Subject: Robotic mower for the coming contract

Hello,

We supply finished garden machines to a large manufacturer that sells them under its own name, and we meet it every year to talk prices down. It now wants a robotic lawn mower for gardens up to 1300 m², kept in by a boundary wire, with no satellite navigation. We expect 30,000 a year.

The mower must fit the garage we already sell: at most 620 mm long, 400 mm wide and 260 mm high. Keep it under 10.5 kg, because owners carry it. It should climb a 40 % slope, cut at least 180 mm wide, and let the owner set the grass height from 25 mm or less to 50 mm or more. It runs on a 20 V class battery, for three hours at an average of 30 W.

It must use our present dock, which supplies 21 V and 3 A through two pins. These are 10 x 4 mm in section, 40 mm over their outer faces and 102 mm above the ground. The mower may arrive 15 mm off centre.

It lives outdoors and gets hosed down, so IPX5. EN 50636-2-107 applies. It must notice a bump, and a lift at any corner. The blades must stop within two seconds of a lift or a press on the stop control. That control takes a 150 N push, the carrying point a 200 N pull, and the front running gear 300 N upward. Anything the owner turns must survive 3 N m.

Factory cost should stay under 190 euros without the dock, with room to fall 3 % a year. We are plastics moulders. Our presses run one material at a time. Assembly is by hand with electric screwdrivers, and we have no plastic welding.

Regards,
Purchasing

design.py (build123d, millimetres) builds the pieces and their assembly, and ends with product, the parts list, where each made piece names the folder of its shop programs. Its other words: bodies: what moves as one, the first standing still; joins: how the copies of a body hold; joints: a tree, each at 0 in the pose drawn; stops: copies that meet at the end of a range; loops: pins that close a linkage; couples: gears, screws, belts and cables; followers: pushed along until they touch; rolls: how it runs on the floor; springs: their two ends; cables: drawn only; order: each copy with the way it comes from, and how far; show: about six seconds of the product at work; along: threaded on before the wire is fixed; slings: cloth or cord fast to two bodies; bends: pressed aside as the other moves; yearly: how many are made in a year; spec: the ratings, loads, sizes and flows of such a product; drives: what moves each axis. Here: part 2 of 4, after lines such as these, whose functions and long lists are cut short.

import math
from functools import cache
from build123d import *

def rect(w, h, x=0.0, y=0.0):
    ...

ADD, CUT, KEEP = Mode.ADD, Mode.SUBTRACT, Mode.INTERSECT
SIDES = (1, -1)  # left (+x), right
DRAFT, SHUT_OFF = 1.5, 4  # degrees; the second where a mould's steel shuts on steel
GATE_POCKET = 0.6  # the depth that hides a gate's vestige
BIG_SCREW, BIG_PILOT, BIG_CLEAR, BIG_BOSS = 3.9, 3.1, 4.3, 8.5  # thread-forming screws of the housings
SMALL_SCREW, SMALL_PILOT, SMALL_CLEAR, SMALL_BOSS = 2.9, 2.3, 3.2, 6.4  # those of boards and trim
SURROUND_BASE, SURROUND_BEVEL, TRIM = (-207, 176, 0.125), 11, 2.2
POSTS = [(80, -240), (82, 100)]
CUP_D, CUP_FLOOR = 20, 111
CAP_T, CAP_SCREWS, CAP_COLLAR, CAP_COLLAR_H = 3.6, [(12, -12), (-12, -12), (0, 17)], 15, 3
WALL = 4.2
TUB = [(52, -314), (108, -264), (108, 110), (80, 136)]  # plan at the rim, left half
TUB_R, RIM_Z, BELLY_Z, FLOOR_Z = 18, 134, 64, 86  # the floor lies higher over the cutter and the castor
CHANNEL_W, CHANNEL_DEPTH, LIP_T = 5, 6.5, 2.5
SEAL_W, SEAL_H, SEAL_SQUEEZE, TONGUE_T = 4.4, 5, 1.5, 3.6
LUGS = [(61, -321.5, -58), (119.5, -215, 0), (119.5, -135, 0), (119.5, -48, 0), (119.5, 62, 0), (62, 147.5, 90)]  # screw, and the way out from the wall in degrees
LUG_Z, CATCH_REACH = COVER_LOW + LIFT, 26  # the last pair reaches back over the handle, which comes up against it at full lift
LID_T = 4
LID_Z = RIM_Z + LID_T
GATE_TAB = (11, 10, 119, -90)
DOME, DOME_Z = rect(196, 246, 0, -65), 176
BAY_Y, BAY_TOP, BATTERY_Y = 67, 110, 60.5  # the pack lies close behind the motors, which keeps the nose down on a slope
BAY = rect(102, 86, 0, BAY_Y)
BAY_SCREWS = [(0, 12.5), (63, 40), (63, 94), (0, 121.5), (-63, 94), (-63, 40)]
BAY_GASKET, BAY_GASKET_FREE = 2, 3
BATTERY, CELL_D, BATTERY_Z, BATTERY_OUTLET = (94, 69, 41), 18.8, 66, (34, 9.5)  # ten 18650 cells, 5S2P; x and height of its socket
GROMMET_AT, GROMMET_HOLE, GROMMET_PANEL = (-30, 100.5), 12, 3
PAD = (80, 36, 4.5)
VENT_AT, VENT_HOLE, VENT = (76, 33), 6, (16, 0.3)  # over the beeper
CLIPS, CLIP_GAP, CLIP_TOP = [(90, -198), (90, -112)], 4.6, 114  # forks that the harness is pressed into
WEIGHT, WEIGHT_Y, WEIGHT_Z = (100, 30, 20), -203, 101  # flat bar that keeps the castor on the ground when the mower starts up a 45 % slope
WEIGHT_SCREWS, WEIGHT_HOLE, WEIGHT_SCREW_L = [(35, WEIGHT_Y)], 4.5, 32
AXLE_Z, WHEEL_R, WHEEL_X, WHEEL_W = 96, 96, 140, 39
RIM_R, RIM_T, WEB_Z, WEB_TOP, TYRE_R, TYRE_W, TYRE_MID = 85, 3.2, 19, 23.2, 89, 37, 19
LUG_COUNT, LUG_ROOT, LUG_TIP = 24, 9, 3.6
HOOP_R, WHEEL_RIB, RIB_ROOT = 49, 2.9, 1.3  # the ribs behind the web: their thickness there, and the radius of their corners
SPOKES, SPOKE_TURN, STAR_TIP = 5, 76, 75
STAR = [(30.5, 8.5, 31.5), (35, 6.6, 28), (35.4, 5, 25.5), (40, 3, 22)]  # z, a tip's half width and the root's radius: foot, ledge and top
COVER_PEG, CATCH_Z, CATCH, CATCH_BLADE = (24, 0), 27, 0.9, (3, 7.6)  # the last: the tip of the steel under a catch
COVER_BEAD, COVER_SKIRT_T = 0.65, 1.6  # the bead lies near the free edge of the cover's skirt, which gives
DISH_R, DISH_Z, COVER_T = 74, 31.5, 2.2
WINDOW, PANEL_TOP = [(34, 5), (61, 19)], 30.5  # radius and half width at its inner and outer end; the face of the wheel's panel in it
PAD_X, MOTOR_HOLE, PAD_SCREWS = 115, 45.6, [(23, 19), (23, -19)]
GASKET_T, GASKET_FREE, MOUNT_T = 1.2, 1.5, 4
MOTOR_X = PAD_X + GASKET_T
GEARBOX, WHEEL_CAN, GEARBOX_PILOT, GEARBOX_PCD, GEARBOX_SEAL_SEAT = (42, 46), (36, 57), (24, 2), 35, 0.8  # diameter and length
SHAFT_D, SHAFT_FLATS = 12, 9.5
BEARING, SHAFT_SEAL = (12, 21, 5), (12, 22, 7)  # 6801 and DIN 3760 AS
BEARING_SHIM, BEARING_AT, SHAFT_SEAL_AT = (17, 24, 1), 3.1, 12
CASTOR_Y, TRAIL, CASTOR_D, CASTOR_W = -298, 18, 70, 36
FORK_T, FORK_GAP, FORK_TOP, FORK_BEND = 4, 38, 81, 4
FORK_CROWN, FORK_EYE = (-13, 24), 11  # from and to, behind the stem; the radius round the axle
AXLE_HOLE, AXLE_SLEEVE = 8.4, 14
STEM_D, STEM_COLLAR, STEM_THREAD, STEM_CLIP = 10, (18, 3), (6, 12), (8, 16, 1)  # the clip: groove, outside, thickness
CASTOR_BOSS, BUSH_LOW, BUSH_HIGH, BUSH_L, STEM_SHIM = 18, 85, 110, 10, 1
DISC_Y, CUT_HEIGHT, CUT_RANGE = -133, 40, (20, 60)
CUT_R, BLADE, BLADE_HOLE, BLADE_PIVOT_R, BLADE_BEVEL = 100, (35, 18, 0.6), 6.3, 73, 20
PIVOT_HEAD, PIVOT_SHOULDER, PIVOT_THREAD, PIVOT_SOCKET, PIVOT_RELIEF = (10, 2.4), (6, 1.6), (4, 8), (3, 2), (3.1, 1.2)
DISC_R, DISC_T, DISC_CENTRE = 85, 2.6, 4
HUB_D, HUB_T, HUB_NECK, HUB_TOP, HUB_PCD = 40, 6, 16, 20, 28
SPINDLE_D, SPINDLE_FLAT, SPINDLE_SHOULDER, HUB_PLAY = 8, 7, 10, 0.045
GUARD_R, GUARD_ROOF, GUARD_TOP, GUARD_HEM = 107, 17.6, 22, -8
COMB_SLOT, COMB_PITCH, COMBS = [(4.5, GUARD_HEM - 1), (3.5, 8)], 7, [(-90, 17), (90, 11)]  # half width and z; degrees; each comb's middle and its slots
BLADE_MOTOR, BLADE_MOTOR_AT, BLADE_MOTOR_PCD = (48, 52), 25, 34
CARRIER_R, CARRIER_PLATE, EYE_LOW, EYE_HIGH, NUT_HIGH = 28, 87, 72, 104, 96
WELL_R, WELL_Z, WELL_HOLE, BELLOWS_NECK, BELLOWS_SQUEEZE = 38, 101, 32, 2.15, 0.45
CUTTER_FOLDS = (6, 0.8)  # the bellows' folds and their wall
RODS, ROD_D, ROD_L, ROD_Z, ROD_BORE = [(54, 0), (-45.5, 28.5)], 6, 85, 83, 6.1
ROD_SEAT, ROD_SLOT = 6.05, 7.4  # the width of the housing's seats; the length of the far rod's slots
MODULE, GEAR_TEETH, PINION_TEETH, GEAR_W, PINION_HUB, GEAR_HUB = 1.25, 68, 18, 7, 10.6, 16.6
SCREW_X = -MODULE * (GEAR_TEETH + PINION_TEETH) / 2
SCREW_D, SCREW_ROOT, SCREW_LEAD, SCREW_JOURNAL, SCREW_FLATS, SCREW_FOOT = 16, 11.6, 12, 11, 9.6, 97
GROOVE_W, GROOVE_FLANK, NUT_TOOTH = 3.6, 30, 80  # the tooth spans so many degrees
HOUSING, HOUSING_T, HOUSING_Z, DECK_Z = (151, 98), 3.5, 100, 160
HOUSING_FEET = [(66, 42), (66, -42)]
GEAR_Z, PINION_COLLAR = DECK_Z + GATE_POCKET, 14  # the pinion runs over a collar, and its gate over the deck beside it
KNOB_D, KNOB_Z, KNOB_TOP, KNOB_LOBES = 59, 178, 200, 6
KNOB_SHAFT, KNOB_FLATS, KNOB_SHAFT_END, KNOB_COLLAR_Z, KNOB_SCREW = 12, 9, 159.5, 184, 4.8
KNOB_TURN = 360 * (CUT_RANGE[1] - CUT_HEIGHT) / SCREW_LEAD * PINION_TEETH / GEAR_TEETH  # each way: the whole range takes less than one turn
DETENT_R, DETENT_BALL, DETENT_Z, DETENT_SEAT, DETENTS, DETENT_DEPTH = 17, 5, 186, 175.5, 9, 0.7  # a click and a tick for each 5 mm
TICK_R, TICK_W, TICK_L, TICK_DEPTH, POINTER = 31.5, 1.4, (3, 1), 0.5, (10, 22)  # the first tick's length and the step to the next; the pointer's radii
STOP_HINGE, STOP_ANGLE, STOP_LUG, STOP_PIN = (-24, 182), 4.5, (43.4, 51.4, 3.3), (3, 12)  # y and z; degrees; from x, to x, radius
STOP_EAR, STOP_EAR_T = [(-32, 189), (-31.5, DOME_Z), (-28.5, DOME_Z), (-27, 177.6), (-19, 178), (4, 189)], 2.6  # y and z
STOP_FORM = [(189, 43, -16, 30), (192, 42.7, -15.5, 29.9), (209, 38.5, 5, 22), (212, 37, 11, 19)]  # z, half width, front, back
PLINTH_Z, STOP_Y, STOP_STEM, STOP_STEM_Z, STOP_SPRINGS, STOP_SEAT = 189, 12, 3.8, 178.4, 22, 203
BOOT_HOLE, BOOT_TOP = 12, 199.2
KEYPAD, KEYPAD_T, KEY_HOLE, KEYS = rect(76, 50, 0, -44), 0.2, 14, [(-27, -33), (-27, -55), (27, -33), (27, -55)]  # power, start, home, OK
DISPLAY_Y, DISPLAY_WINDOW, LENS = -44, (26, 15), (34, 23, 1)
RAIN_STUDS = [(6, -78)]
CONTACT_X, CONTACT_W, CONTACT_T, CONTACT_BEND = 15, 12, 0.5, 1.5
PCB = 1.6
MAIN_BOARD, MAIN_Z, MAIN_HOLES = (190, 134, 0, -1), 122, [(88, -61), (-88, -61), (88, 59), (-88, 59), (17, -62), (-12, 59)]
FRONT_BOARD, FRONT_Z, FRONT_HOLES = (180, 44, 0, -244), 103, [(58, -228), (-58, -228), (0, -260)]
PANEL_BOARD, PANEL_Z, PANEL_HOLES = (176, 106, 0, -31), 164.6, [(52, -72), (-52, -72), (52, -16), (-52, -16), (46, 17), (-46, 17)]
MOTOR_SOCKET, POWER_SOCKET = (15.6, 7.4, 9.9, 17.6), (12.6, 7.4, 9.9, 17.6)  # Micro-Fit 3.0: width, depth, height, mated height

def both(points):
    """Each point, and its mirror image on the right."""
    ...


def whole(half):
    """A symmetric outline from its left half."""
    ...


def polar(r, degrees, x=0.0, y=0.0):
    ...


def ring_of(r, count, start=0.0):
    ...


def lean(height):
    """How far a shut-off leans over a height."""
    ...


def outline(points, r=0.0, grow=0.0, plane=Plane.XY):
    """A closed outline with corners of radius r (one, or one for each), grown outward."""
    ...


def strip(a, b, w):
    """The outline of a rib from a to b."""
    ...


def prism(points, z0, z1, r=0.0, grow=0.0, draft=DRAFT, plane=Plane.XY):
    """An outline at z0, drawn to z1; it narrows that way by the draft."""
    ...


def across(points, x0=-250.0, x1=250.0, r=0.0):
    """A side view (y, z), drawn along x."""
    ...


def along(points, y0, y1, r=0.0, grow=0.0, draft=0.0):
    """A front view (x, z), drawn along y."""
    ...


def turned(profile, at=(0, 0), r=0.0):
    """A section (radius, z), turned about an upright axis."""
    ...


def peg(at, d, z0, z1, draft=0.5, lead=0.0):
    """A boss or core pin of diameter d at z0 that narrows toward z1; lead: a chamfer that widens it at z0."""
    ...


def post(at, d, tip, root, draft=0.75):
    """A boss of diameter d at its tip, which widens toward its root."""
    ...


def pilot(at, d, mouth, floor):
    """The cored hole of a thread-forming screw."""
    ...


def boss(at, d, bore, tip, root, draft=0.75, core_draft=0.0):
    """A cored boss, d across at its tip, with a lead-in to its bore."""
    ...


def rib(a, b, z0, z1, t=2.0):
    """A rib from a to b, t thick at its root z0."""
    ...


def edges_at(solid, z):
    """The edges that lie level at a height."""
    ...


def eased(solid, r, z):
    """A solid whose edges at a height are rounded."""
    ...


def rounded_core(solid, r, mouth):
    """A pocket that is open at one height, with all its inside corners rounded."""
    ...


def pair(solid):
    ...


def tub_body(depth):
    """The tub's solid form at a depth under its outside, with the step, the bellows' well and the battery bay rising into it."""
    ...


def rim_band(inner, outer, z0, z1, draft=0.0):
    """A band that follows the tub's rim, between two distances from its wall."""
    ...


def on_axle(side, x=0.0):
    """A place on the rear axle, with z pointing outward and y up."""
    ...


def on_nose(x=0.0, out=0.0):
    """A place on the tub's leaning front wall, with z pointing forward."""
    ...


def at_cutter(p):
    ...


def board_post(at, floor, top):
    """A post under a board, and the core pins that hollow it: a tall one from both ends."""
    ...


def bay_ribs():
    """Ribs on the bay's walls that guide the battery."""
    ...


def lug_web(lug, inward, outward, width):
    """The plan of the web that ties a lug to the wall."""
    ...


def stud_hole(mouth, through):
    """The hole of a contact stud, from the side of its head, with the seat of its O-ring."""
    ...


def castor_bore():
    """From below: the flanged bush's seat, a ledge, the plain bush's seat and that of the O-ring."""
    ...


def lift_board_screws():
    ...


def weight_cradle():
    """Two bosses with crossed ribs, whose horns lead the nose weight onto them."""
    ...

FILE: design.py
def make_tub():
    inside = FLOOR_Z + WALL
    groove_z = RIM_Z - CHANNEL_DEPTH
    main_floors = (FLOOR_Z, FLOOR_Z, BELLY_Z, BELLY_Z, FLOOR_Z, BAY_TOP)
    posts = [board_post(p, z, MAIN_Z) for p, z in zip(MAIN_HOLES, main_floors)] + [board_post(p, FLOOR_Z, FRONT_Z) for p in FRONT_HOLES]
    posts += [board_post(p, BELLY_Z, FRONT_Z) for p in lift_board_screws()]
    with BuildPart() as room:
        add(tub_body(WALL))
        add([body for body, _ in posts], mode=CUT)
        add([post(at_cutter(p), BIG_BOSS, HOUSING_Z, FLOOR_Z) for p in both(HOUSING_FEET)], mode=CUT)
        add([post(at_cutter(p), 11, CUT_RANGE[0] + EYE_LOW, FLOOR_Z) for p in RODS], mode=CUT)
        add(weight_cradle(), mode=CUT)
        add(boss(at_cutter((SCREW_X, 0)), SCREW_D, SCREW_JOURNAL + 0.25, SCREW_FOOT, FLOOR_Z), mode=CUT)
        add([post(p, BIG_BOSS, BELLY_Z + 13, BELLY_Z) for p in BAY_SCREWS], mode=CUT)
        with Locations(Location((0, CASTOR_Y, 0), (0, 0, 90))):
            add([post((0, 0), CASTOR_BOSS, BUSH_HIGH, FLOOR_Z), *(rib(polar(7.5, a), polar(26, a), FLOOR_Z, BUSH_HIGH - 3, 3) for a in (-28, 0, 28, 180))], mode=CUT)
        add([rib((x + s * (CLIP_GAP + 2.4) / 2, y - 4), (x + s * (CLIP_GAP + 2.4) / 2, y + 4), FLOOR_Z, CLIP_TOP, 2.8) for x, y in both(CLIPS) for s in SIDES], mode=CUT)
        add([rib((-110, y), (110, y), FLOOR_Z, inside + 6, 2.2) for y in (-280, -245, -210, -188)], mode=CUT)  # floor ribs
        add([rib((s * 52, y), (s * 110, y), BELLY_Z, BELLY_Z + 24, 2.4) for y in (67, 94) for s in SIDES], mode=CUT)
        add([rib((s * 99, y), (s * 110, y), BELLY_Z, MAIN_Z - 3, 2.8) for y in (-225, -175, -135, -90, 56, 80) for s in SIDES], mode=CUT)  # wall ribs
    with BuildPart() as tub:
        add(tub_body(0))
        add(prism(whole(TUB), RIM_Z, groove_z - 3, TUB_R, CHANNEL_W + LIP_T))
        for lug in LUGS:
            add([*pair(peg(lug, BIG_BOSS + 1, RIM_Z, LUG_Z, 1)), *pair(prism(lug_web(lug, 14, CATCH_REACH * (lug == LUGS[-1]), WALL), RIM_Z, LUG_Z, draft=0.6))])
        add([post(at_cutter(p), 11, ROD_Z - 2.5, FLOOR_Z + 1) for p in RODS])
        add(post((0, CASTOR_Y), CASTOR_BOSS, BUSH_LOW, FLOOR_Z + 1))
        for side in SIDES:
            with Locations(on_axle(side)):
                add([post((0, 0), MOTOR_HOLE + 6, PAD_X, TUB[1][0] - 3), *(post(p, BIG_BOSS, PAD_X, TUB[1][0] - 3) for p in both(PAD_SCREWS))])
        add(bay_ribs())
        add(room.part, mode=CUT)
        add(rim_band(0, CHANNEL_W, RIM_Z, groove_z, 1), mode=CUT)
        add([core for _, cores in posts for core in cores], mode=CUT)
        add([pilot(p, BIG_PILOT, RIM_Z, RIM_Z - 12) for p in both(LUGS)], mode=CUT)
        add([pilot(at_cutter(p), BIG_PILOT, HOUSING_Z, HOUSING_Z - 11) for p in both(HOUSING_FEET)], mode=CUT)
        add([pilot(p, BIG_PILOT, WEIGHT_Z, WEIGHT_Z - 12.6) for p in both(WEIGHT_SCREWS)], mode=CUT)
        add([pilot(p, BIG_PILOT, BELLY_Z, BELLY_Z + 10.5) for p in BAY_SCREWS], mode=CUT)
        add([pilot(at_cutter(p), ROD_D - 0.06, CUT_RANGE[0] + EYE_LOW, ROD_Z) for p in RODS], mode=CUT)
        add(castor_bore(), mode=CUT)
        add([peg((0, DISC_Y), 2 * WELL_HOLE, WELL_Z - 1, WELL_Z + 5, 0), peg(GROMMET_AT, GROMMET_HOLE, BAY_TOP - 1, BAY_TOP + 5, 0)], mode=CUT)
        add(peg(GROMMET_AT, 18, BAY_TOP + GROMMET_PANEL, BAY_TOP + 5, 0), mode=CUT)
        for side in SIDES:
            with Locations(on_axle(side)):
                add([peg((0, 0), MOTOR_HOLE, PAD_X, PAD_X - 15, 0.6, 0.4), *(pilot(p, BIG_PILOT, PAD_X, PAD_X - 9) for p in both(PAD_SCREWS))], mode=CUT)
            with Locations(on_nose(side * CONTACT_X)):
                add(stud_hole(0, -WALL - 1), mode=CUT)
    return tub.part


def make_nose_weight():
    with BuildPart() as weight:
        with BuildSketch():
            Rectangle(*WEIGHT[:2])
            with Locations(*((x, 0) for x, _ in both(WEIGHT_SCREWS))):
                Circle(WEIGHT_HOLE / 2, mode=CUT)
        extrude(amount=WEIGHT[2])
    return weight.part


def make_lid_seal():
    with BuildPart() as seal:
        add(rim_band((CHANNEL_W - SEAL_W) / 2, (CHANNEL_W + SEAL_W) / 2, 0, SEAL_H))
    return seal.part


def plinth(depth):
    """The stand of the stop button."""
    _, half, front, back = STOP_FORM[0]
    return prism(rect(2 * half, back - front - 2, 0, (front + back) / 2 - 1), DOME_Z - 5, PLINTH_Z - depth, 8.5, -TRIM - 1.3 - depth, 1)


def on_stop_hinge(side, x=0.0):
    """A place on the stop button's hinge, with z pointing outward."""
    return Location(Plane((side * x, *STOP_HINGE), x_dir=(0, side, 0), z_dir=(side, 0, 0)))


def stop_pin_x():
    """Where a hinge pin's head bears on its lug."""
    return STOP_LUG[1] + 0.05


def stop_lug():
    (y, z), (inner, outer, r) = STOP_HINGE, STOP_LUG
    side = across([(y - r - 0.2, DOME_Z - 1), (y + r + 0.2, DOME_Z - 1), (y + r, z + r), (y - r, z + r)], r=(0, 0, r - 0.3, r - 0.3))
    return (side & prism(rect(outer - inner, 20, (inner + outer) / 2, y), z + r + 1, DOME_Z - 2, draft=-0.6)).solid()


def dome(depth):
    """The raised middle of the lid, with a bevelled top edge."""
    levels = ((RIM_Z - depth, 0), (DOME_Z - 6 - 0.4 * depth, -1.5), (DOME_Z - depth, -7 + 0.6 * depth))
    return Solid.make_loft([outline(DOME, 28, grow - depth, Plane.XY.offset(z)) for z, grow in levels], ruled=True)


def cap_screws():
    return [(x + u, y + v) for x, y in both(POSTS) for u, v in CAP_SCREWS]


def setting_turns():
    """The knob's turn at each cut height, from the lowest."""
    return [KNOB_TURN * (2 * k / (DETENTS - 1) - 1) for k in range(DETENTS)]


def make_lid():
    ceiling, knob, stop, detent = DOME_Z - LID_T, (0, DISC_Y), (0, STOP_Y), (0, DISC_Y - DETENT_R)
    tongue_z = RIM_Z - CHANNEL_DEPTH + SEAL_H - SEAL_SQUEEZE
    with BuildPart() as lid:
        add(prism(whole(TUB), RIM_Z, LID_Z, TUB_R, CHANNEL_W + LIP_T))
        add([solid for lug in LUGS for solid in pair(prism(lug_web(lug, 7, 4.8, 9.6), RIM_Z, LID_Z, (0, 4.7, 4.7, 0)))])
        add(rim_band((CHANNEL_W - TONGUE_T) / 2, (CHANNEL_W + TONGUE_T) / 2, RIM_Z + 1, tongue_z, 1))
        add([dome(0), plinth(0)])
        fillet([edge for edge in lid.edges(Select.NEW) if edge.center().Z > RIM_Z + 1], LID_T / 2)
        add(prism(rect(*GATE_TAB), RIM_Z, RIM_Z + 3, draft=0))
        add([rib((-52, y), (52, y), LID_Z - 1, LID_Z + 5, 2.2) for y in (-290, -265, -240, -215, 78, 100, 122)])  # stiffening ribs
        add([rib((x, a), (x, b), LID_Z - 1, LID_Z + 5, 2.2) for x in (-49, -17, 17, 49) for a, b in ((-293, -186), (56, 125))])
        add([dome(LID_T), eased(plinth(3), 1.5, PLINTH_Z - 3)], mode=CUT)
        add([post(p, CUP_D + 5, CUP_FLOOR - 2.2, RIM_Z + 1) for p in both(POSTS)])
        add([post(p, SMALL_BOSS, RIM_Z - 7, RIM_Z + 1) for p in cap_screws()])
        add([rib((x + 0.6 * u, y + 0.6 * v), (x + u, y + v), RIM_Z + 1, RIM_Z - 6.5, 4) for x, y in both(POSTS) for u, v in CAP_SCREWS])
        add([peg(p, CUP_D + 0.6, LID_Z, CUP_FLOOR, 0.6, 0.4) for p in both(POSTS)], mode=CUT)
        add([pilot(p, SMALL_PILOT, LID_Z, RIM_Z - 5) for p in cap_screws()], mode=CUT)
        add([peg(p, BIG_CLEAR, RIM_Z - 1, LID_Z + 1, 0) for p in both(LUGS)], mode=CUT)
        add([post(p, SMALL_BOSS, PANEL_Z + PCB, ceiling + 1) for p in PANEL_HOLES])
        add([pilot(p, SMALL_PILOT, PANEL_Z + PCB, PANEL_Z + 8.8) for p in PANEL_HOLES], mode=CUT)
        add([post(knob, KNOB_SHAFT + 7.5, KNOB_COLLAR_Z, DOME_Z - 1), post(detent, DETENT_BALL + 4, DETENT_Z + 0.6, DOME_Z - 1)])
        add([peg(knob, KNOB_SHAFT + 0.3, KNOB_COLLAR_Z, ceiling - 1, 0.55), pilot(knob, KNOB_SHAFT + 3.2, KNOB_COLLAR_Z, KNOB_COLLAR_Z - 2.8)], mode=CUT)
        add(pilot(detent, DETENT_BALL + 0.25, DETENT_Z + 0.6, DETENT_SEAT), mode=CUT)
        add([prism(strip(*(polar(r, 90 + turn, *knob) for r in (TICK_R, TICK_R + TICK_L[0] + k * TICK_L[1])), TICK_W), DOME_Z + 1, DOME_Z - TICK_DEPTH)
             for k, turn in enumerate(setting_turns())], mode=CUT)  # the scale of cut heights: the longer the tick, the longer the grass
        add(pair(stop_lug()))
        with Locations(*(on_stop_hinge(side) for side in SIDES)):
            add(peg((0, 0), STOP_PIN[0], STOP_LUG[1] + 0.2, STOP_LUG[0] - 1, 0, 0.5), mode=CUT)
        add([peg(stop, BOOT_HOLE, PLINTH_Z - 4, PLINTH_Z + 1, 0), peg(VENT_AT, VENT_HOLE, ceiling - 1, DOME_Z + 1, 0)], mode=CUT)
        add([peg(p, 4.4, PLINTH_Z - 1, PLINTH_Z + 3, 4) for p in both([(STOP_SPRINGS, STOP_Y)])])
        add([peg(p, KEY_HOLE, ceiling - 1, DOME_Z + 1, 0) for p in KEYS], mode=CUT)
        add(prism(rect(*DISPLAY_WINDOW, 0, DISPLAY_Y), ceiling - 1, DOME_Z + 1, 2, 1, 0), mode=CUT)
        add(prism(rect(*LENS[:2], 0, DISPLAY_Y), DOME_Z - LENS[2], DOME_Z + 1, 3, 0.3, 0), mode=CUT)
        add([post(p, BIG_BOSS, PANEL_Z + PCB, ceiling + 1) for p in both(RAIN_STUDS)])
        with Locations(*both(RAIN_STUDS)):
            add(stud_hole(DOME_Z, PANEL_Z), mode=CUT)
    return lid.part


def bay_outline(grow):
    """The battery cover's outline, which takes in its six screws."""
    (_, front), (x, _) = BAY_SCREWS[:2]
    return rect(2 * (x + 6 + grow), 2 * (BAY_Y - front + 6 + grow), 0, BAY_Y)


def make_battery_cover():
    top = BELLY_Z - BAY_GASKET
    with BuildPart() as cover:
        add(prism(bay_outline(0), top, top - 3, 8))
        add([rib((x, BAY[0][1] + 3), (x, BATTERY_Y + BATTERY[1] / 2), top - 1, BATTERY_Z, 2.2) for x in (-38, -19, 0, 19, 38)])
        add([rib((x, BAY[0][1] + 4), (x, BAY[2][1] - 4), top - 2, top - 5, 2.2) for x in (-47, -28, -9, 9, 28, 47)])
        add([boss(p, 7, BIG_CLEAR, BELLY_Z, top - 1, 0) for p in BAY_SCREWS])
        add([peg(p, BIG_CLEAR, top - 4, top, 0) for p in BAY_SCREWS], mode=CUT)
    return cover.part


def make_battery_gasket():
    with BuildPart() as gasket:
        with BuildSketch():
            add(Face(outline(bay_outline(0.5), 8)))
            add(Face(outline(BAY, 4, 0.5)), mode=CUT)
            with Locations(*BAY_SCREWS):
                Circle(3.5, mode=CUT)
        extrude(amount=BAY_GASKET_FREE)
    return gasket.part


def make_battery_pad():
    with BuildPart() as pad:
        with BuildSketch():
            RectangleRounded(*PAD[:2], 4)
        extrude(amount=PAD[2])
    return pad.part


def battery_outlet():
    """The socket on the pack's back, with its mouth to the right and its latch toward the cover."""
    x, z = BATTERY_OUTLET
    return Location(Plane((x, (BATTERY[1] + POWER_SOCKET[0]) / 2 - 0.2, z), x_dir=(0, 1, 0), z_dir=(-1, 0, 0)))


def make_battery():
    """Two layers of five cells in their holder and sleeve, with the protection board on top."""
    wide, long, high = BATTERY
    socket = battery_outlet() * make_socket(POWER_SOCKET)
    with BuildPart() as pack:
        with BuildSketch(Plane.XZ):
            with Locations((0, CELL_D)):
                with GridLocations(CELL_D - 0.2, CELL_D - 0.2, 5, 2):
                    Circle(CELL_D / 2 + 0.1)
                Rectangle(wide - CELL_D, CELL_D + 8)
        extrude(amount=long / 2, both=True)
        add(prism(rect(wide - 10, long - 6), 2 * CELL_D - 6, high, 3, draft=0))
        add(socket)
    return pack.part


# ---- Drive ----
def shaft_section(d, flats):
    """A round section with two flats."""
    with BuildSketch() as section:
        Circle(d / 2)
        Rectangle(d + 1, flats, mode=KEEP)
    return section.sketch.face()


def flatted(d, flats, z0, z1, draft=0.0):
    """A shaft with two flats, which narrows toward z1 by the draft."""
    if not draft:
        return Solid.extrude(shaft_section(d, flats).moved(Location((0, 0, z0))), (0, 0, z1 - z0))
    return peg((0, 0), d, z0, z1, draft).intersect(prism(rect(d + 2, flats), z0, z1, draft=draft)).solid()


def pad_outline(grow):
    x, y = PAD_SCREWS[0]
    return rect(2 * (x + 6 + grow), 2 * (y + 8 + grow))


def make_motor_gasket():
    with BuildPart() as gasket:
        with BuildSketch():
            add(Face(outline(pad_outline(0.7), 6)))
            Circle(MOTOR_HOLE / 2, mode=CUT)
            with Locations(*both(PAD_SCREWS)):
                Circle(3.6, mode=CUT)
        extrude(amount=GASKET_FREE)
    return gasket.part


def make_motor_mount():
    """Holds the gear motor in the tub's side, with the wheel's bearing and its lip seal in its nose."""
    bearing, seal, end = BEARING[1] / 2, SHAFT_SEAL[1] / 2, SHAFT_SEAL_AT + SHAFT_SEAL[2] + 0.4
    pilot_r, step, gearbox_screws = GEARBOX_PILOT[0] / 2 + 0.08, BEARING_AT + BEARING[2] + 0.1, ring_of(GEARBOX_PCD / 2, 4, 45)
    with BuildPart() as mount:
        add(prism(pad_outline(0), 0, MOUNT_T, 6))
        add(post((0, 0), 2 * seal + 6, end, MOUNT_T - 1))
        add([peg(p, 7, 1, -GASKET_T, 0) for p in both(PAD_SCREWS)])  # collars that set the gasket's squeeze
        add(turned([(GEARBOX[0] / 2 + 0.2, 1), (MOTOR_HOLE / 2 - 0.15, 1), (MOTOR_HOLE / 2 - 0.25, -3), (GEARBOX[0] / 2 + 0.3, -3)]))
        with PolarLocations(0, 4):
            add(Solid.make_loft([outline(strip((seal + 1, 0), (reach, 0), t), plane=Plane.XY.offset(z)) for z, reach, t in ((MOUNT_T - 1, 26, 2.4), (end - 3, seal + 3, 2))], ruled=True))
        add(turned([(0, -1), (pilot_r + 0.08, -1), (pilot_r, BEARING_AT + 0.1), (bearing + 0.4, BEARING_AT + 0.1), (bearing, BEARING_AT + 0.5), (bearing, step), (bearing - 1.4, step), (bearing - 1.4, SHAFT_SEAL_AT),
                    (seal, SHAFT_SEAL_AT), (seal, end - 0.8), (seal + 0.3, end), (0, end)]), mode=CUT)
        add([peg(p, BIG_CLEAR, -2, MOUNT_T + 1, 0) for p in both(PAD_SCREWS)] + [peg(p, 3.3, -1, MOUNT_T + 1, 0) for p in gearbox_screws], mode=CUT)
        add([peg(p, 5.4, 0, GEARBOX_SEAL_SEAT, 0) for p in gearbox_screws], mode=CUT)
    return mount.part


def make_gear_motor():
    """Brushless motor with Hall sensors behind a three-stage planetary gearbox."""
    (gear_d, gear_l), (can_d, can_l) = GEARBOX, WHEEL_CAN
    r, back = gear_d / 2, -gear_l - can_l
    with BuildPart() as motor:
        add(turned([(SHAFT_D / 2 + 0.05, -12), (SHAFT_D / 2 + 0.05, GEARBOX_PILOT[1]), (GEARBOX_PILOT[0] / 2, GEARBOX_PILOT[1]), (GEARBOX_PILOT[0] / 2, 0), (r - 0.6, 0), (r, -0.6),
                    (r, -9), (r - 0.4, -9.5), (r, -10), (r, 5 - gear_l), (r - 0.4, 4.5 - gear_l), (r, 4 - gear_l), (r, -gear_l), (can_d / 2, -gear_l), (can_d / 2, back + 9),
                    (can_d / 2 - 0.5, back + 9), (can_d / 2 - 0.5, back + 1), (can_d / 2 - 1.5, back), (0, back), (0, -12)]))
        add([peg(p, 3, 0, -7, 0) for p in ring_of(GEARBOX_PCD / 2, 4, 45)], mode=CUT)
    return motor.part


def wheel_seat():
    """Along the motor's shaft: its shoulder, the end of its flats and its end."""
    shoulder = WHEEL_X - MOTOR_X
    return shoulder, shoulder + WEB_TOP - 0.1, shoulder + WEB_TOP + 12


def make_wheel_shaft():
    shoulder, flats_end, end = wheel_seat()
    with BuildPart() as shaft:
        add([peg((0, 0), SHAFT_D, -12, shoulder, 0), flatted(SHAFT_D, SHAFT_FLATS, shoulder, flats_end), peg((0, 0), 8, flats_end, end, 0)])
        chamfer(shaft.edges().group_by(Axis.Z)[-1], 0.8)
    return shaft.part


def wheel_rim():
    """The rim's outside, which leans in from the web both ways, with keys for the tread."""
    with BuildPart() as rim:
        add(turned([(0, 0), (RIM_R - 0.2, 0), (RIM_R, TYRE_MID), (RIM_R - 0.2, WHEEL_W), (0, WHEEL_W)]))
        with PolarLocations(RIM_R - 0.4, LUG_COUNT // 2):
            add([prism(rect(4, 5), TYRE_MID, TYRE_MID + way * 12, draft=1) for way in SIDES])
    return rim.part


def catch_window():
    """The way of the steel that reaches through the web to form a catch's underside; its three free sides lean as shut-offs."""
    inner, flare, (thick, wide) = RIM_R - RIM_T, lean(CATCH_Z + 1), CATCH_BLADE
    plans = ((-1, strip((inner - thick - flare, 0), (inner + 0.8, 0), wide + 2 * flare)), (CATCH_Z, strip((inner - thick, 0), (inner + 0.4, 0), wide)))
    return Solid.make_loft([outline(plan, plane=Plane.XY.offset(z)) for z, plan in plans], ruled=True)


def window_outline():
    (inner, narrow), (outer, wide) = WINDOW
    return [(inner, -narrow), (outer, -wide), (outer + 2, 0), (outer, wide), (inner, narrow)]


def wheel_hoop():
    """The round rib behind the web, which reaches on into the panels."""
    flare = lambda z: WHEEL_RIB / 2 + (z - WEB_Z) * math.tan(math.radians(0.6))
    return turned([(HOOP_R + s * flare(z), z) for s, z in ((-1, PANEL_TOP), (1, PANEL_TOP), (1, -2), (-1, -2))])


def wheel_pockets():
    """The two hollows between a pair of ribs, inside and outside the hoop."""
    inner, half = RIM_R - RIM_T, 90 / SPOKES
    section = Face(outline([(10.3, WEB_Z), (inner - 0.2, WEB_Z), (inner, -1), (10, -1)], plane=Plane.XZ))
    ribs = [rib((5, 0), (RIM_R, 0), WEB_Z + 1, -2, WHEEL_RIB).rotate(Axis.Z, s * half) for s in SIDES]
    sector = Solid.revolve(section, 2 * half, Axis.Z).rotate(Axis.Z, -half)
    return [rounded_core(pocket, RIB_ROOT, -1) for pocket in sector.cut(wheel_hoop(), *ribs).solids()]


def make_wheel():
    inner, top = RIM_R - RIM_T, WEB_TOP
    pockets, hollows = wheel_pockets(), prism(window_outline(), WEB_Z - 2, PANEL_TOP - RIM_T, 0, -RIM_T).cut(wheel_hoop()).solids()
    with BuildPart() as wheel:
        add(wheel_rim())
        add(turned([(0, top), (inner - 0.2, top), (inner, WHEEL_W), (0, WHEEL_W)], r=(0, RIM_T / 2, 0, 0)), mode=CUT)
        with PolarLocations(0, SPOKES, 180 / SPOKES):  # the panels that stand in the cover's windows
            add(prism(window_outline(), top - 1, PANEL_TOP, 2.5, -0.3))
        fillet([edge for edge in edges_at(wheel.part, top) if edge.length < inner], RIB_ROOT)
        with PolarLocations(0, 2 * SPOKES):
            add(pockets, mode=CUT)
        with PolarLocations(0, SPOKES, 180 / SPOKES):
            add([rounded_core(hollow, RIB_ROOT, WEB_Z - 2) for hollow in hollows], mode=CUT)
        with PolarLocations(0, SPOKES):  # catches for the cover, each over a window through which a screwdriver pushes it off
            add(catch_window(), mode=CUT)
            add(along([(inner + 1, CATCH_Z), (inner - CATCH, CATCH_Z), (inner - CATCH, CATCH_Z + 0.5), (inner + 0.2, CATCH_Z + 4), (inner + 1, CATCH_Z + 4)], -3.5, 3.5))
        add([flatted(SHAFT_D + 0.1, SHAFT_FLATS + 0.1, -1, top + 1), peg(COVER_PEG, 3.7, WEB_Z - 1, top + 1, 0)], mode=CUT)
    return wheel.part


def make_tyre():
    def lug(end):
        section = [(TYRE_R - 2, -LUG_ROOT / 2 - 1.5), (TYRE_R + 1.5, -LUG_TIP / 2 - 0.9), (WHEEL_R, -LUG_TIP / 2), (WHEEL_R, LUG_TIP / 2), (TYRE_R + 1.5, LUG_TIP / 2 + 0.9), (TYRE_R - 2, LUG_ROOT / 2 + 1.5)]
        way = math.copysign(1, end - TYRE_MID)
        steps = ((TYRE_MID, 0, 1), (end - 4 * way, 0.25, 0.88), (end - 1.5 * way, 1.2, 0.85), (end - 0.3 * way, 3.5, 0.8))
        return Solid.make_loft([outline([(min(r, WHEEL_R - low), w * slim) for r, w in section], (0, 0, 1, 1, 0, 0), plane=Plane.XY.offset(z)) for z, low, slim in steps], ruled=True)

    with BuildPart() as tyre:
        add(turned([(0, 0), (TYRE_R - 0.4, 0), (TYRE_R, TYRE_MID), (TYRE_R - 0.4, TYRE_W), (0, TYRE_W)]))
        with PolarLocations(0, LUG_COUNT):
            add(lug(TYRE_W))
        with PolarLocations(0, LUG_COUNT, 180 / LUG_COUNT):
            add(lug(0))
        add(wheel_rim(), mode=CUT)
    return tyre.part


def star(depth):
    """The cover's five spokes, with sloping flanks that have a ledge."""
    wires = []
    for z, half, root in STAR:
        tip = math.degrees((half - 0.8 * depth) / STAR_TIP)
        corners = [(STAR_TIP - depth, -tip), (STAR_TIP - depth, tip), (root - 1.3 * depth, 180 / SPOKES - 4), (root - 1.3 * depth, 180 / SPOKES + 4)]
        wires.append(Wire.make_polygon([(*polar(r, 360 * k / SPOKES + turn), z - depth) for k in range(SPOKES) for r, turn in corners]))
    return Solid.make_loft(wires, ruled=True)


def make_wheel_cover():
    r, face, floor = RIM_R - RIM_T - CATCH - 0.05, WHEEL_W - 0.4, DISH_Z - COVER_T
    skirt, bead, crest = WEB_TOP, r + COVER_BEAD, CATCH_Z - COVER_BEAD
    with BuildPart() as room:
        add(turned([(0, skirt - 1), (r - COVER_SKIRT_T, skirt - 1), (r - COVER_SKIRT_T - 0.2, face - COVER_T), (DISH_R + 1.2, face - COVER_T), (DISH_R - 6.8, floor), (0, floor)],
                   r=(0, 0, 1.5, COVER_T / 2, 0, 0)))
        add(eased(star(COVER_T), COVER_T / 2, STAR[-1][0] - COVER_T))
    with BuildPart() as cover:
        add(turned([(0, skirt), (r - 0.9, skirt), (r - 0.1, skirt + 0.5), (bead, crest - 0.3), (bead, crest), (r, CATCH_Z), (r - 0.2, face - 0.8), (r - 1, face),
                    (DISH_R, face), (DISH_R - 8, DISH_Z), (0, DISH_Z)]))
        add(star(0))
        fillet(edges_at(cover.part, DISH_Z).filter_by(GeomType.CIRCLE, reverse=True), COVER_T / 2)
        add(room.part, mode=CUT)
        add(prism(rect(30, 4, 0, bead - GATE_POCKET + 2), skirt, face, draft=0), mode=CUT)  # a flat for the gate, on the bead between two catches
        with PolarLocations(0, SPOKES, 180 / SPOKES):
            add(prism(window_outline(), floor - 1, DISH_Z + 1, 2.5, draft=0), mode=CUT)
        add(peg(COVER_PEG, 4, WHEEL_W - 1, WEB_Z, 0.5))  # drive peg
    return cover.part


# ---- Castor ----
def make_castor_wheel():
    r, half, bore = CASTOR_D / 2, CASTOR_W / 2, AXLE_SLEEVE / 2 + 0.15
    upper = [(bore, 0), (bore + 0.18, half), (bore + 3.1, half), (bore + 3.4, 1.6), (r - 3.6, 1.6), (r - 3.3, half - 0.5), (r - 1.8, half - 0.5), (r - 0.25, half - 3), (r, 0)]
    with BuildPart() as wheel:
        add(turned([*upper, *((a, -b) for a, b in upper[-2:0:-1])]))
        for way in SIDES:
            with PolarLocations(0, 6):
                add(rib((bore + 2, 0), (r - 2.6, 0), 0, way * (half - 2), 2.2))
    return wheel.part


def fork_leg():
    """A leg's side view below the bend, from the stem's axis: corners and their radii."""
    top, axle, (front, back) = FORK_TOP - FORK_T - FORK_BEND, CASTOR_D / 2, FORK_CROWN
    return [(front, top), (front, top - 5), (TRAIL - FORK_EYE / 2 - 1, axle - FORK_EYE), (TRAIL + FORK_EYE + 1, axle - FORK_EYE), (back, top - 5), (back, top)], (0, 0, FORK_EYE - 2, FORK_EYE - 2, 0, 0)


def make_castor_fork():
    inner, outer, (front, back) = FORK_GAP / 2, FORK_GAP / 2 + FORK_T, FORK_CROWN
    leg, radii = fork_leg()
    channel = [(outer, 20), (outer, FORK_TOP), (-outer, FORK_TOP), (-outer, 20), (-inner, 20), (-inner, FORK_TOP - FORK_T), (inner, FORK_TOP - FORK_T), (inner, 20)]
    with BuildPart() as fork:
        add(along(channel, -20, 40, (0, FORK_BEND + FORK_T, FORK_BEND + FORK_T, 0, 0, FORK_BEND, FORK_BEND, 0)))
        add(across([(front, FORK_TOP + 1), *leg[1:-1], (back, FORK_TOP + 1)], -30, 30, radii), mode=KEEP)
        add(peg((0, 0), STEM_THREAD[0] + 0.3, FORK_TOP - FORK_T - 1, FORK_TOP + 1, 0), mode=CUT)
        with Locations(Location((0, TRAIL, CASTOR_D / 2), (0, 90, 0))):
            Cylinder(AXLE_HOLE / 2, 60, mode=CUT)
    return fork.part


def stem_sizes():
    """From the collar's underside: the collar's top, the clip's groove and the stem's end."""
    groove = BUSH_HIGH + STEM_SHIM + 0.4 - FORK_TOP
    return STEM_COLLAR[1], groove, groove + 3.5


def make_castor_stem():
    collar, groove, end = stem_sizes()
    r, thread, low, root, top = STEM_D / 2 - 0.03, STEM_THREAD[0] / 2, -STEM_THREAD[1], STEM_CLIP[0] / 2, groove + STEM_CLIP[2] + 0.05
    with BuildPart() as stem:
        add(turned([(0, low), (thread - 0.6, low), (thread, low + 0.6), (thread, 0), (STEM_COLLAR[0] / 2, 0), (STEM_COLLAR[0] / 2, collar), (r, collar), (r, groove), (root, groove),
                    (root, top), (r, top), (r, end - 0.5), (r - 0.5, end), (0, end)]))
    return stem.part


# ---- Cutter and cut height ----
def blade_outline():
    long, wide, _ = BLADE
    tip = math.sqrt(CUT_R ** 2 - (wide / 2) ** 2) - BLADE_PIVOT_R
    return rect(long, wide, tip - long / 2)


def make_blade():
    _, wide, thick = BLADE
    run = thick / math.tan(math.radians(BLADE_BEVEL))
    with BuildPart() as blade:
        add(prism(blade_outline(), 0, thick, 0.6, draft=0))
        add(across([(-wide / 2, 0), (wide / 2, 0), (wide / 2 - run, thick), (run - wide / 2, thick)], -50, 50), mode=KEEP)
        Cylinder(BLADE_HOLE / 2, 4, mode=CUT)
    return blade.part

def make_blade_screw():
    """A shouldered M4 x 10 screw on which a blade swings freely; its head lies under z = 0."""
    (head, high), (shoulder, step), (thread, long), (neck, relief) = PIVOT_HEAD, PIVOT_SHOULDER, PIVOT_THREAD, PIVOT_RELIEF
    with BuildPart() as screw:
        add(turned([(0, -high), (head / 2 - 1, -high), (head / 2, -high + 1), (head / 2, 0), (shoulder / 2, 0), (shoulder / 2, step), (neck / 2, step),
                    (neck / 2, step + relief), (thread / 2, step + relief), (thread / 2, step + long - 0.4), (thread / 2 - 0.4, step + long), (0, step + long)]))
        with BuildSketch(Plane.XY.offset(-high)):
            RegularPolygon(PIVOT_SOCKET[0] / 2, 6, major_radius=False)
        extrude(amount=PIVOT_SOCKET[1], mode=CUT)
    return screw.part


def make_disc():
    rim, top = PIVOT_SHOULDER[1], DISC_CENTRE + DISC_T
    with BuildPart() as disc:
        add(turned([(HUB_NECK / 2 + 0.1, DISC_CENTRE), (26, DISC_CENTRE), (60, rim), (DISC_R, rim), (DISC_R - 0.1, rim + 7), (DISC_R - 2.3, rim + 7), (DISC_R - 2.5, rim + DISC_T),
                    (60, rim + DISC_T), (26, top), (HUB_NECK / 2 + 0.1, top)]))
        with PolarLocations(0, 6):
            add(rib((HUB_D / 2 + 4, 0), (DISC_R - 1.5, 0), DISC_CENTRE + 0.1, rim + 6.5, 1.8))
        with PolarLocations(BLADE_PIVOT_R, 3):
            add(post((0, 0), 10.5, rim + 9, rim + 1))
        add([peg(p, 5, rim - 1, rim + 6, 0) for p in ring_of(BLADE_PIVOT_R, 3)] + [peg(p, 4.3, rim, rim + 10, 0) for p in ring_of(BLADE_PIVOT_R, 3)], mode=CUT)
        add([peg(p, 4.4, 0, top + 1, 0) for p in ring_of(HUB_PCD / 2, 3, 60)], mode=CUT)
    return disc.part


def spindle_section(play):
    """The motor shaft's round with one flat."""
    with BuildSketch() as section:
        Circle(SPINDLE_D / 2 + play)
        with Locations((SPINDLE_FLAT - SPINDLE_D / 2 + play + 5, 0)):
            Rectangle(10, 10, mode=CUT)
    return section.sketch.face()


def hub_profile():
    """Radius and height along the hub's outside, from the spigot that centres the disc."""
    low, seat, neck = DISC_CENTRE, DISC_CENTRE + DISC_T, HUB_NECK / 2
    return [(neck - 0.4, low), (neck, low + 0.4), (neck, seat), (HUB_D / 2 - 0.4, seat), (HUB_D / 2, seat + 0.4), (HUB_D / 2, seat + HUB_T - 0.4), (HUB_D / 2 - 0.4, seat + HUB_T),
            (neck, seat + HUB_T), (neck, HUB_TOP - 0.4), (neck - 0.4, HUB_TOP)]


def make_hub():
    with BuildPart() as hub:
        add(turned([(0, DISC_CENTRE), *hub_profile(), (0, HUB_TOP)]))
        extrude(spindle_section(HUB_PLAY), amount=HUB_TOP + 1, mode=CUT)
        add([peg(p, 4, 0, HUB_TOP, 0) for p in ring_of(HUB_PCD / 2, 3, 60)], mode=CUT)
    return hub.part


def make_blade_motor():
    """Brushless, with Hall sensors and two ball bearings; its face lies on z = 0."""
    r, long = BLADE_MOTOR[0] / 2, BLADE_MOTOR[1]
    with BuildPart() as motor:
        add(turned([(SPINDLE_SHOULDER / 2 + 0.05, 12), (SPINDLE_SHOULDER / 2 + 0.05, -2), (10, -2), (10, 0), (r - 0.6, 0), (r, 0.6), (r, 8), (r - 0.5, 8), (r - 0.5, long - 9), (r, long - 9),
                    (r, long - 2), (r - 2, long), (9, long), (8, long + 2), (0, long + 2), (0, 12)]))
        add([peg(p, 4, 0, 8, 0) for p in ring_of(BLADE_MOTOR_PCD / 2, 6, 30)], mode=CUT)
    return motor.part


def make_spindle():
    with BuildPart() as shaft:
        add(peg((0, 0), SPINDLE_SHOULDER, HUB_TOP, BLADE_MOTOR_AT + 12, 0))
        extrude(spindle_section(0).moved(Location((0, 0, DISC_CENTRE + 0.6))), amount=HUB_TOP - DISC_CENTRE)
        add(peg((0, 0), 4, DISC_CENTRE, DISC_CENTRE + 14, 0), mode=CUT)
    return shaft.part


def comb_slots():
    slot = across(whole(COMB_SLOT), GUARD_R - 6, GUARD_R + 3)
    return [slot.rotate(Axis.Z, middle + COMB_PITCH * (k - (count - 1) / 2)) for middle, count in COMBS for k in range(count)]


def make_guard():
    """A bowl that rides with the disc and reaches below the blades all round. Grass comes in and goes out through combs too fine for a finger; a collar forms a labyrinth round the hub."""
    seat = GUARD_TOP - 1.6
    with BuildPart() as guard:
        add(turned([(HUB_NECK / 2 + 1, 14), (HUB_NECK / 2 + 3.2, 14), (HUB_NECK / 2 + 3.4, GUARD_ROOF), (30, GUARD_ROOF), (GUARD_R - 3.8, 13), (GUARD_R - 3.4, GUARD_HEM), (GUARD_R, GUARD_HEM), (GUARD_R - 0.5, 15.8),
                    (30, seat), (22, seat), (21.8, GUARD_TOP), (HUB_NECK / 2 + 1.2, GUARD_TOP)], r=(0, 0, 0, 0, 3, 0, 0, 6, 0, 0, 0, 0)))
        add(comb_slots(), mode=CUT)
        add([peg(p, 4.4, 15, 25, 0) for p in ring_of(BLADE_MOTOR_PCD / 2, 3, 30)] + [peg(p, 8.4, 15, 25, 1) for p in ring_of(BLADE_MOTOR_PCD / 2, 3, 90)], mode=CUT)
    return guard.part


def zigzag(inner, outer, z0, z1, folds, wall):
    """A bellows' two faces, (radius, z) from z0 up to z1."""
    line = [((inner, outer)[k % 2], z0 + (z1 - z0) * k / (2 * folds)) for k in range(2 * folds + 1)]
    shift = wall * math.hypot(outer - inner, (z1 - z0) / (2 * folds)) / ((z1 - z0) / (2 * folds))
    return line, [(r + shift, z) for r, z in line]


def make_cutter_bellows():
    """Its foot is clamped between carrier and guard; its neck buttons into the tub, where a ring, held under its lip, squeezes it."""
    foot, top, bore, neck = CUT_HEIGHT + GUARD_TOP, WELL_Z, CARRIER_R + 1.2, WELL_HOLE - BELLOWS_NECK
    inside, outside = zigzag(bore, WELL_R - 2, foot + 2, top - 3, *CUTTER_FOLDS)
    section = [(22.4, foot - 1.8), (outside[0][0], foot - 1.8), *outside, (WELL_HOLE + 2.2, top - 1.6), (WELL_HOLE + 2.2, top), (WELL_HOLE, top), (WELL_HOLE, top + WALL),
               (WELL_HOLE + 1.2, top + WALL), (WELL_HOLE - 0.4, top + WALL + 1.6), (bore, top + WALL + 1.6), (bore, top + WALL + 0.4), (neck, top + WALL + 0.4),
               (neck, top - 0.6), (bore, top - 0.6), *inside[::-1], (bore, foot + 0.2), (22.4, foot + 0.2)]
    with BuildPart() as bellows:
        add(turned(section, r=[0.5 * (p in inside[1:-1] + outside[1:-1]) for p in section]))
    return bellows.part


def make_bellows_ring():
    inner, outer, low, high = CARRIER_R + 0.7, WELL_HOLE - BELLOWS_NECK + BELLOWS_SQUEEZE, WELL_Z - 0.6, WELL_Z + WALL + 0.4
    with BuildPart() as ring:
        add(turned([(inner, low), (outer - 0.6, low), (outer - 0.03, low + 1), (outer + 0.03, high), (inner + 0.08, high)]))
        add(prism(rect(4, 4, inner + 1), low - 1, low + GATE_POCKET, draft=SHUT_OFF), mode=CUT)  # the gate's pocket
    return ring.part


def groove_width(r):
    return GROOVE_W + 2 * (r - SCREW_ROOT / 2) * math.tan(math.radians(GROOVE_FLANK))


def thread_turn(tip, root, play, degrees):
    """So many degrees of the height screw's thread, rising from +x."""
    section = Face(outline([(r, s * (groove_width(r) / 2 - play)) for r, s in ((tip, -1), (root, -1), (root, 1), (tip, 1))], plane=Plane.XZ))
    return Solid.sweep(section, Wire([Edge.make_helix(SCREW_LEAD, SCREW_LEAD * degrees / 360, SCREW_ROOT / 2)]), is_frenet=True)


def make_carrier():
    """The motor's cup, with a nut whose tooth runs in the height screw. The eye beside the nut guides it; the far one is a slot that only keeps it from turning."""
    (ax, _), (bx, by), nut = *RODS, (SCREW_X, 0)
    top, middle, r, nut_low = CARRIER_PLATE + 3, CARRIER_PLATE + 1.5, CARRIER_R, CARRIER_PLATE - 6
    plate = [(ax + 9, -7), (ax + 9, 7), (14, r + 4), (bx - 9, by + 9), (SCREW_X - 14.5, -13), (-14, -r - 4), (14, -r - 4)]
    with BuildPart() as carrier:
        add(prism(plate, CARRIER_PLATE, top, (5, 5, 20, 7, 11, 20, 20), draft=0))
        add(peg((0, 0), 2 * r, middle, GUARD_TOP, 0.6))
        for p, d, ends in ((RODS[0], 12, (EYE_LOW, EYE_HIGH)), (RODS[1], 12, (EYE_LOW, EYE_HIGH)), (nut, SCREW_D + 6, (nut_low, NUT_HIGH))):
            add([peg(p, d, middle, end, 0.6) for end in ends])
        for (x, y), half in ((RODS[0], 3.5), (RODS[1], 3.5), (nut, 5.5)):  # twin ribs from the cup
            with Locations(Location((0, 0, 0), (0, 0, math.degrees(math.atan2(y, x))))):
                add([rib((r - 1.8, s * half), (math.hypot(x, y) - half, s * half), top - 1, NUT_HIGH, 3.6) for s in SIDES])
        add([rib(polar(r, a), polar(r, a + 17), top - 1, NUT_HIGH - 0.5, 2.8) for a in range(104, 192, 16)])
        add(rib((bx + 2, by + 3.5), polar(r + 0.6, 108), top - 1, NUT_HIGH - 0.2, 3.6))
        add([rib((SCREW_X + 2.7, 9.1), (bx - 1.3, by - 4.3), middle, end, 2.4) for end in (nut_low + 0.5, top + 4.5)])  # carries the screw's thrust to the stops
        add([peg((0, 0), 2 * r - 5.8, top, BLADE_MOTOR_AT, 0.6, 0.6), peg((0, 0), 20.1, GUARD_TOP - 1, BLADE_MOTOR_AT + 1, 0)], mode=CUT)
        add([peg(p, 4.4, GUARD_TOP - 1, BLADE_MOTOR_AT + 1, 0) for p in ring_of(BLADE_MOTOR_PCD / 2, 6, 30)], mode=CUT)
        add(turned(rect(2.2, 1.2, 21.5, BLADE_MOTOR_AT - 0.6)), mode=CUT)  # the groove of the motor's O-ring
        add([pilot(RODS[1], ROD_BORE, mouth, middle) for mouth in (EYE_LOW, EYE_HIGH)], mode=CUT)
        with Locations(on_rod_line()):
            add([prism(rect(ROD_SLOT, ROD_D + 0.25), middle, mouth, ROD_D / 2, draft=-0.6) for mouth in (EYE_LOW, EYE_HIGH)], mode=CUT)
        add([peg(nut, SCREW_D + 0.55, mouth, middle, 0.6, 0.4) for mouth in (nut_low, NUT_HIGH)], mode=CUT)
        with Locations(Location((SCREW_X, 0, middle - SCREW_LEAD * NUT_TOOTH / 720), (0, 0, -NUT_TOOTH / 2))):
            add(thread_turn(SCREW_ROOT / 2 + 0.3, SCREW_D / 2 + 1, 0.15, NUT_TOOTH))
    return carrier.part


def screw_ends():
    return FLOOR_Z + WALL + 0.5, GEAR_Z + PINION_HUB


def screw_shoulder():
    return DECK_Z - HOUSING_T - 0.5


def make_height_screw():
    """A hollow right-hand screw, in the chassis' heights; at CUT_HEIGHT the carrier's tooth meets it on +x."""
    (low, high), shoulder = screw_ends(), screw_shoulder()
    tooth, turn = CUT_HEIGHT + CARRIER_PLATE + 1.5, thread_turn(SCREW_ROOT / 2, SCREW_D / 2 + 0.4, 0, 360)
    with BuildPart() as screw:
        add(Solid.make_cylinder(SCREW_D / 2, shoulder - SCREW_FOOT, Plane((0, 0, SCREW_FOOT), x_dir=(0, 1, 0))))
        for k in range(-3, 3):
            add(turn.moved(Location((0, 0, tooth + k * SCREW_LEAD))), mode=CUT)
        add([peg((0, 0), SCREW_JOURNAL, low, GEAR_Z, 0), flatted(SCREW_JOURNAL, SCREW_FLATS, GEAR_Z, high)])
        add([peg((0, 0), 7.2, mouth, (low + high) / 2, 0.55) for mouth in (low, high)], mode=CUT)
        add(prism(rect(SCREW_D, 2, 0, SCREW_D / 2 - GATE_POCKET + 1), low, high, draft=0), mode=CUT)  # a flat along the crests keeps the gate off the carrier
    return screw.part


def gear_face(teeth, backlash=0.25):
    """An involute spur gear of 20 degrees, with a tooth on +x."""
    pitch = MODULE * teeth / 2
    base, root, tip = pitch * math.cos(math.radians(20)), pitch - 1.25 * MODULE, pitch + MODULE
    involute = lambda r: math.tan(a := math.acos(min(base / r, 1))) - a
    half = lambda r: math.degrees((math.pi * MODULE - backlash) / 4 / pitch + involute(pitch) - involute(r))
    radii = [root, (root + pitch) / 2, pitch, (pitch + tip) / 2, tip]
    edges = []
    for k in range(teeth):
        rising, falling = ([polar(r, 360 * k / teeth + s * half(r)) for r in radii[::-s]] for s in (-1, 1))
        edges += [Edge.make_spline(rising), Edge.make_line(rising[-1], falling[0]), Edge.make_spline(falling), Edge.make_line(falling[-1], polar(root, 360 * (k + 1) / teeth - half(root)))]
    return Face(Wire(edges))


def make_pinion():
    """Its long hub ends under the lid, which keeps it on the screw."""
    with BuildPart() as pinion:
        extrude(gear_face(PINION_TEETH).rotate(Axis.Z, 180 / PINION_TEETH), amount=GEAR_W, dir=(0, 0, 1))
        add(post((0, 0), SCREW_JOURNAL + 5, PINION_HUB, GEAR_W - 1))
        add([flatted(SCREW_JOURNAL - 0.095, SCREW_FLATS - 0.095, -1, PINION_HUB), peg((0, 0), SCREW_JOURNAL + 0.4, PINION_HUB, GEAR_W, 1)], mode=CUT)
    return pinion.part


def knob_drive(play, base=0.0):
    """The flatted end of the knob's shaft, in heights over a base."""
    return flatted(KNOB_SHAFT - 0.3 + play, KNOB_FLATS + play, DOME_Z - LID_T - 0.1 - base, KNOB_SHAFT_END - base, 0.55)


def make_knob_gear():
    """It is screwed onto the knob's shaft from below, and holds the knob in the lid; the foot of its hub runs in the cutter housing."""
    foot, top = DECK_Z - HOUSING_T - GEAR_Z, DOME_Z - LID_T - 0.1 - GEAR_Z
    with BuildPart() as gear:
        extrude(gear_face(GEAR_TEETH), amount=GEAR_W, dir=(0, 0, 1))
        add(turned([(0, 3), (38, 3), (38.2, GEAR_W), (0, GEAR_W)]), mode=CUT)
        with PolarLocations(0, 6):
            add(rib((7, 0), (39, 0), 2, GEAR_W - 0.5, 2))
        add(turned([(0, foot), (GEAR_HUB / 2 - 0.9, foot), (GEAR_HUB / 2 - 0.04, foot + 1), (GEAR_HUB / 2, 0), (GEAR_HUB / 2 - 0.15, top), (0, top)]))
        add([knob_drive(0.1, GEAR_Z), peg((0, 0), KNOB_SCREW + 0.4, foot - 1, 0, 0)], mode=CUT)
    return gear.part


def oval(depth):
    return eased(prism(rect(*HOUSING), HOUSING_Z - depth, DECK_Z - depth, HOUSING[1] / 2 - 2, -depth, 1), 1.4 * HOUSING_T - depth * 0.9, DECK_Z - depth)


def cable_slot(grow):
    low, top = HOUSING_Z - 10, DECK_Z - HOUSING_T - 0.2
    half = [(7 + lean(top - low), low), (7, top)]
    return along(whole(half), HOUSING[1] / 2 - 6, HOUSING[1] / 2 + 8, (0, 3, 3, 0), grow)


def on_rod_line():
    """A place on the far guide rod, with x pointing away from the other one."""
    (ax, ay), (bx, by) = RODS
    return Location((ax, ay, 0), (0, 0, math.degrees(math.atan2(ay - by, ax - bx))))


def make_cutter_housing():
    """The oval guide housing; its deck carries the gears. One rod's end sits in a bore, and the other's in a slot that takes up the scatter of their distance."""
    mouth, floor = CUT_RANGE[1] + EYE_HIGH, ROD_Z + ROD_L + 0.6
    slot = [outline(rect(ROD_SLOT, ROD_SEAT), ROD_D / 2, grow, Plane.XY.offset(z)) for z, grow in ((mouth, 0.4), (mouth + 0.4, 0), (floor, 0))]
    with BuildPart() as housing:
        add(oval(0))
        add([prism(strip((0.8 * x, 0.7 * y), (1.08 * x, 1.14 * y), 13), HOUSING_Z, HOUSING_Z + 3, (0, 5, 5, 0)) for x, y in both(HOUSING_FEET)])
        add([oval(HOUSING_T), cable_slot(0)], mode=CUT)
        add([post(p, 18, ROD_Z + ROD_L + 2.8, DECK_Z - 1) for p in RODS])  # towers that the carrier's eyes rise into
        add([peg(p, 13, DECK_Z - HOUSING_T - 0.1, mouth, 1) for p in RODS], mode=CUT)
        add(post((SCREW_X, 0), PINION_COLLAR, GEAR_Z - 0.1, DECK_Z - 1))
        add([on_rod_line() * Solid.make_loft(slot, ruled=True), pilot(RODS[1], ROD_SEAT, mouth, floor)], mode=CUT)
        add([pilot((SCREW_X, 0), SCREW_JOURNAL + 0.25, DECK_Z - HOUSING_T, GEAR_Z + 1), pilot((0, 0), GEAR_HUB + 0.6, DECK_Z, DECK_Z - HOUSING_T - 1)], mode=CUT)
        add([peg(p, BIG_CLEAR, HOUSING_Z - 1, HOUSING_Z + 4, 0) for p in both(HOUSING_FEET)], mode=CUT)
    return housing.part


# ---- Controls ----
def knob_wire(z, grow):
    """Six broad lobes with shallow flutes between them."""
    arcs = (((-20, 2.2), (0, 0), (20, 2.2)), ((20, 2.2), (30, 3.3), (40, 2.2)))
    return Wire([Edge.make_three_point_arc(*((*polar(KNOB_D / 2 - dip + grow, 360 * k / KNOB_LOBES + turn), z) for turn, dip in arc)) for k in range(KNOB_LOBES) for arc in arcs])


def detent_ring_z():
    return DETENT_Z + DETENT_BALL / 2 - DETENT_DEPTH


def make_knob():
    ring_z = detent_ring_z()
    with BuildPart() as knob:
        add(Solid.make_loft([knob_wire(*step) for step in ((KNOB_Z, 0), (KNOB_TOP - 3, -0.5), (KNOB_TOP - 1, -1.5), (KNOB_TOP, -4))], ruled=True))
        add(Solid.make_loft([knob_wire(*step) for step in ((KNOB_Z - 1, -2.3), (KNOB_TOP - 4, -2.8), (KNOB_TOP - 2.5, -4.2))], ruled=True), mode=CUT)
        add([post((0, 0), KNOB_SHAFT - 0.2, DOME_Z - LID_T - 0.1, KNOB_TOP - 2, 0.55), knob_drive(0)])
        with PolarLocations(0, KNOB_LOBES):
            add(rib((5, 0), (9, 0), KNOB_TOP - 2, KNOB_COLLAR_Z + 0.3, 1.5))  # they keep the O-ring in its seat
        add(turned([(DETENT_R - 1.2, ring_z), (DETENT_R + 1.2, ring_z), (DETENT_R + 1.35, KNOB_TOP - 2), (DETENT_R - 1.35, KNOB_TOP - 2)]))  # the detent's ring
        fillet(knob.edges(Select.NEW), TRIM / 3)
        add(peg((0, 0), KNOB_SCREW - 0.8, KNOB_SHAFT_END, KNOB_TOP - 2.5, 0.55, 0.4), mode=CUT)
        add(prism([(0, POINTER[1]), (-3, POINTER[0]), (3, POINTER[0])], KNOB_TOP + 1, KNOB_TOP - TICK_DEPTH, 0.5), mode=CUT)  # it points along a flute at the lid's scale
        with PolarLocations(DETENT_R, DETENTS, -90 - KNOB_TURN, 2 * KNOB_TURN, endpoint=True):
            with Locations(Location((0, 0, DETENT_Z), (0, 90, 0))):
                Cylinder(DETENT_BALL / 2, 5, mode=CUT)
    return knob.part


def stop_form(depth):
    wires = []
    for k, (z, half, front, back) in enumerate(STOP_FORM):
        drop, slope = depth * (1, 0.3, 0.7, 1)[k], depth * (1, 1.1, 0.8, 0.3)[k]
        half, front, back, bevel = half - depth * (1, 1, 1, 0.8)[k], front + slope, back - min(slope, depth), (5, 5, 5, 2.5)[k]
        wires.append(outline(whole([(half - bevel, front), (half, front + bevel * 0.7), (half, back)]), (0, 0, 1.5, 1.5, 0, 0), plane=Plane.XY.offset(z - drop)))
    return Solid.make_loft(wires, ruled=True)


def make_stop_button():
    """Two ears hinge it ahead of its face and below it, so that a push down anywhere, or square to the face, brings the stem onto the switch. Their toes stop it on the lid when it returns."""
    stem, seats = post((0, STOP_Y), STOP_STEM, STOP_STEM_Z, STOP_FORM[-1][0] - 1, 0.55), both([(STOP_SPRINGS, STOP_Y)])
    foot, side = STOP_FORM[0][:2]
    landing = prism(rect(100, 80), PLINTH_Z, 220, draft=0).rotate(Axis((0, *STOP_HINGE), (1, 0, 0)), STOP_ANGLE)
    with BuildPart() as room:
        add(stop_form(TRIM))
        add([(rib((s * x, STOP_FORM[0][2]), (s * x, 32), 215, PLINTH_Z + 1, 2) & landing).solid() for x in (13, 32) for s in SIDES], mode=CUT)  # ribs that land on the plinth
        fillet([edge for edge in room.edges(Select.NEW) if edge.bounding_box().size.X < 1], TRIM / 4)
        add([rib((-8.5, STOP_Y), (8.5, STOP_Y), 215, BOOT_TOP, 1.8), *(post(p, 7.4, STOP_SEAT, 215) for p in seats)], mode=CUT)
    with BuildPart() as button:
        add(stop_form(0))
        add(room.part, mode=CUT)
        add(pair((across(STOP_EAR) & prism(rect(STOP_EAR_T, 80, side - STOP_EAR_T / 2), foot, DOME_Z - 1, draft=0.6)).solid()))
        add([stem, *(post(p, 5.4, STOP_SEAT - 2.5, STOP_SEAT + 0.1) for p in seats)])
        add([peg(p, 3, STOP_SEAT - 2.5, STOP_FORM[-1][0] - 3, 0.75) for p in seats], mode=CUT)
        with Locations(*(on_stop_hinge(side) for side in SIDES)):
            add(peg((0, 0), STOP_PIN[0] + 0.3, side - STOP_EAR_T - 0.5, side + 1, 0), mode=CUT)
    return button.part
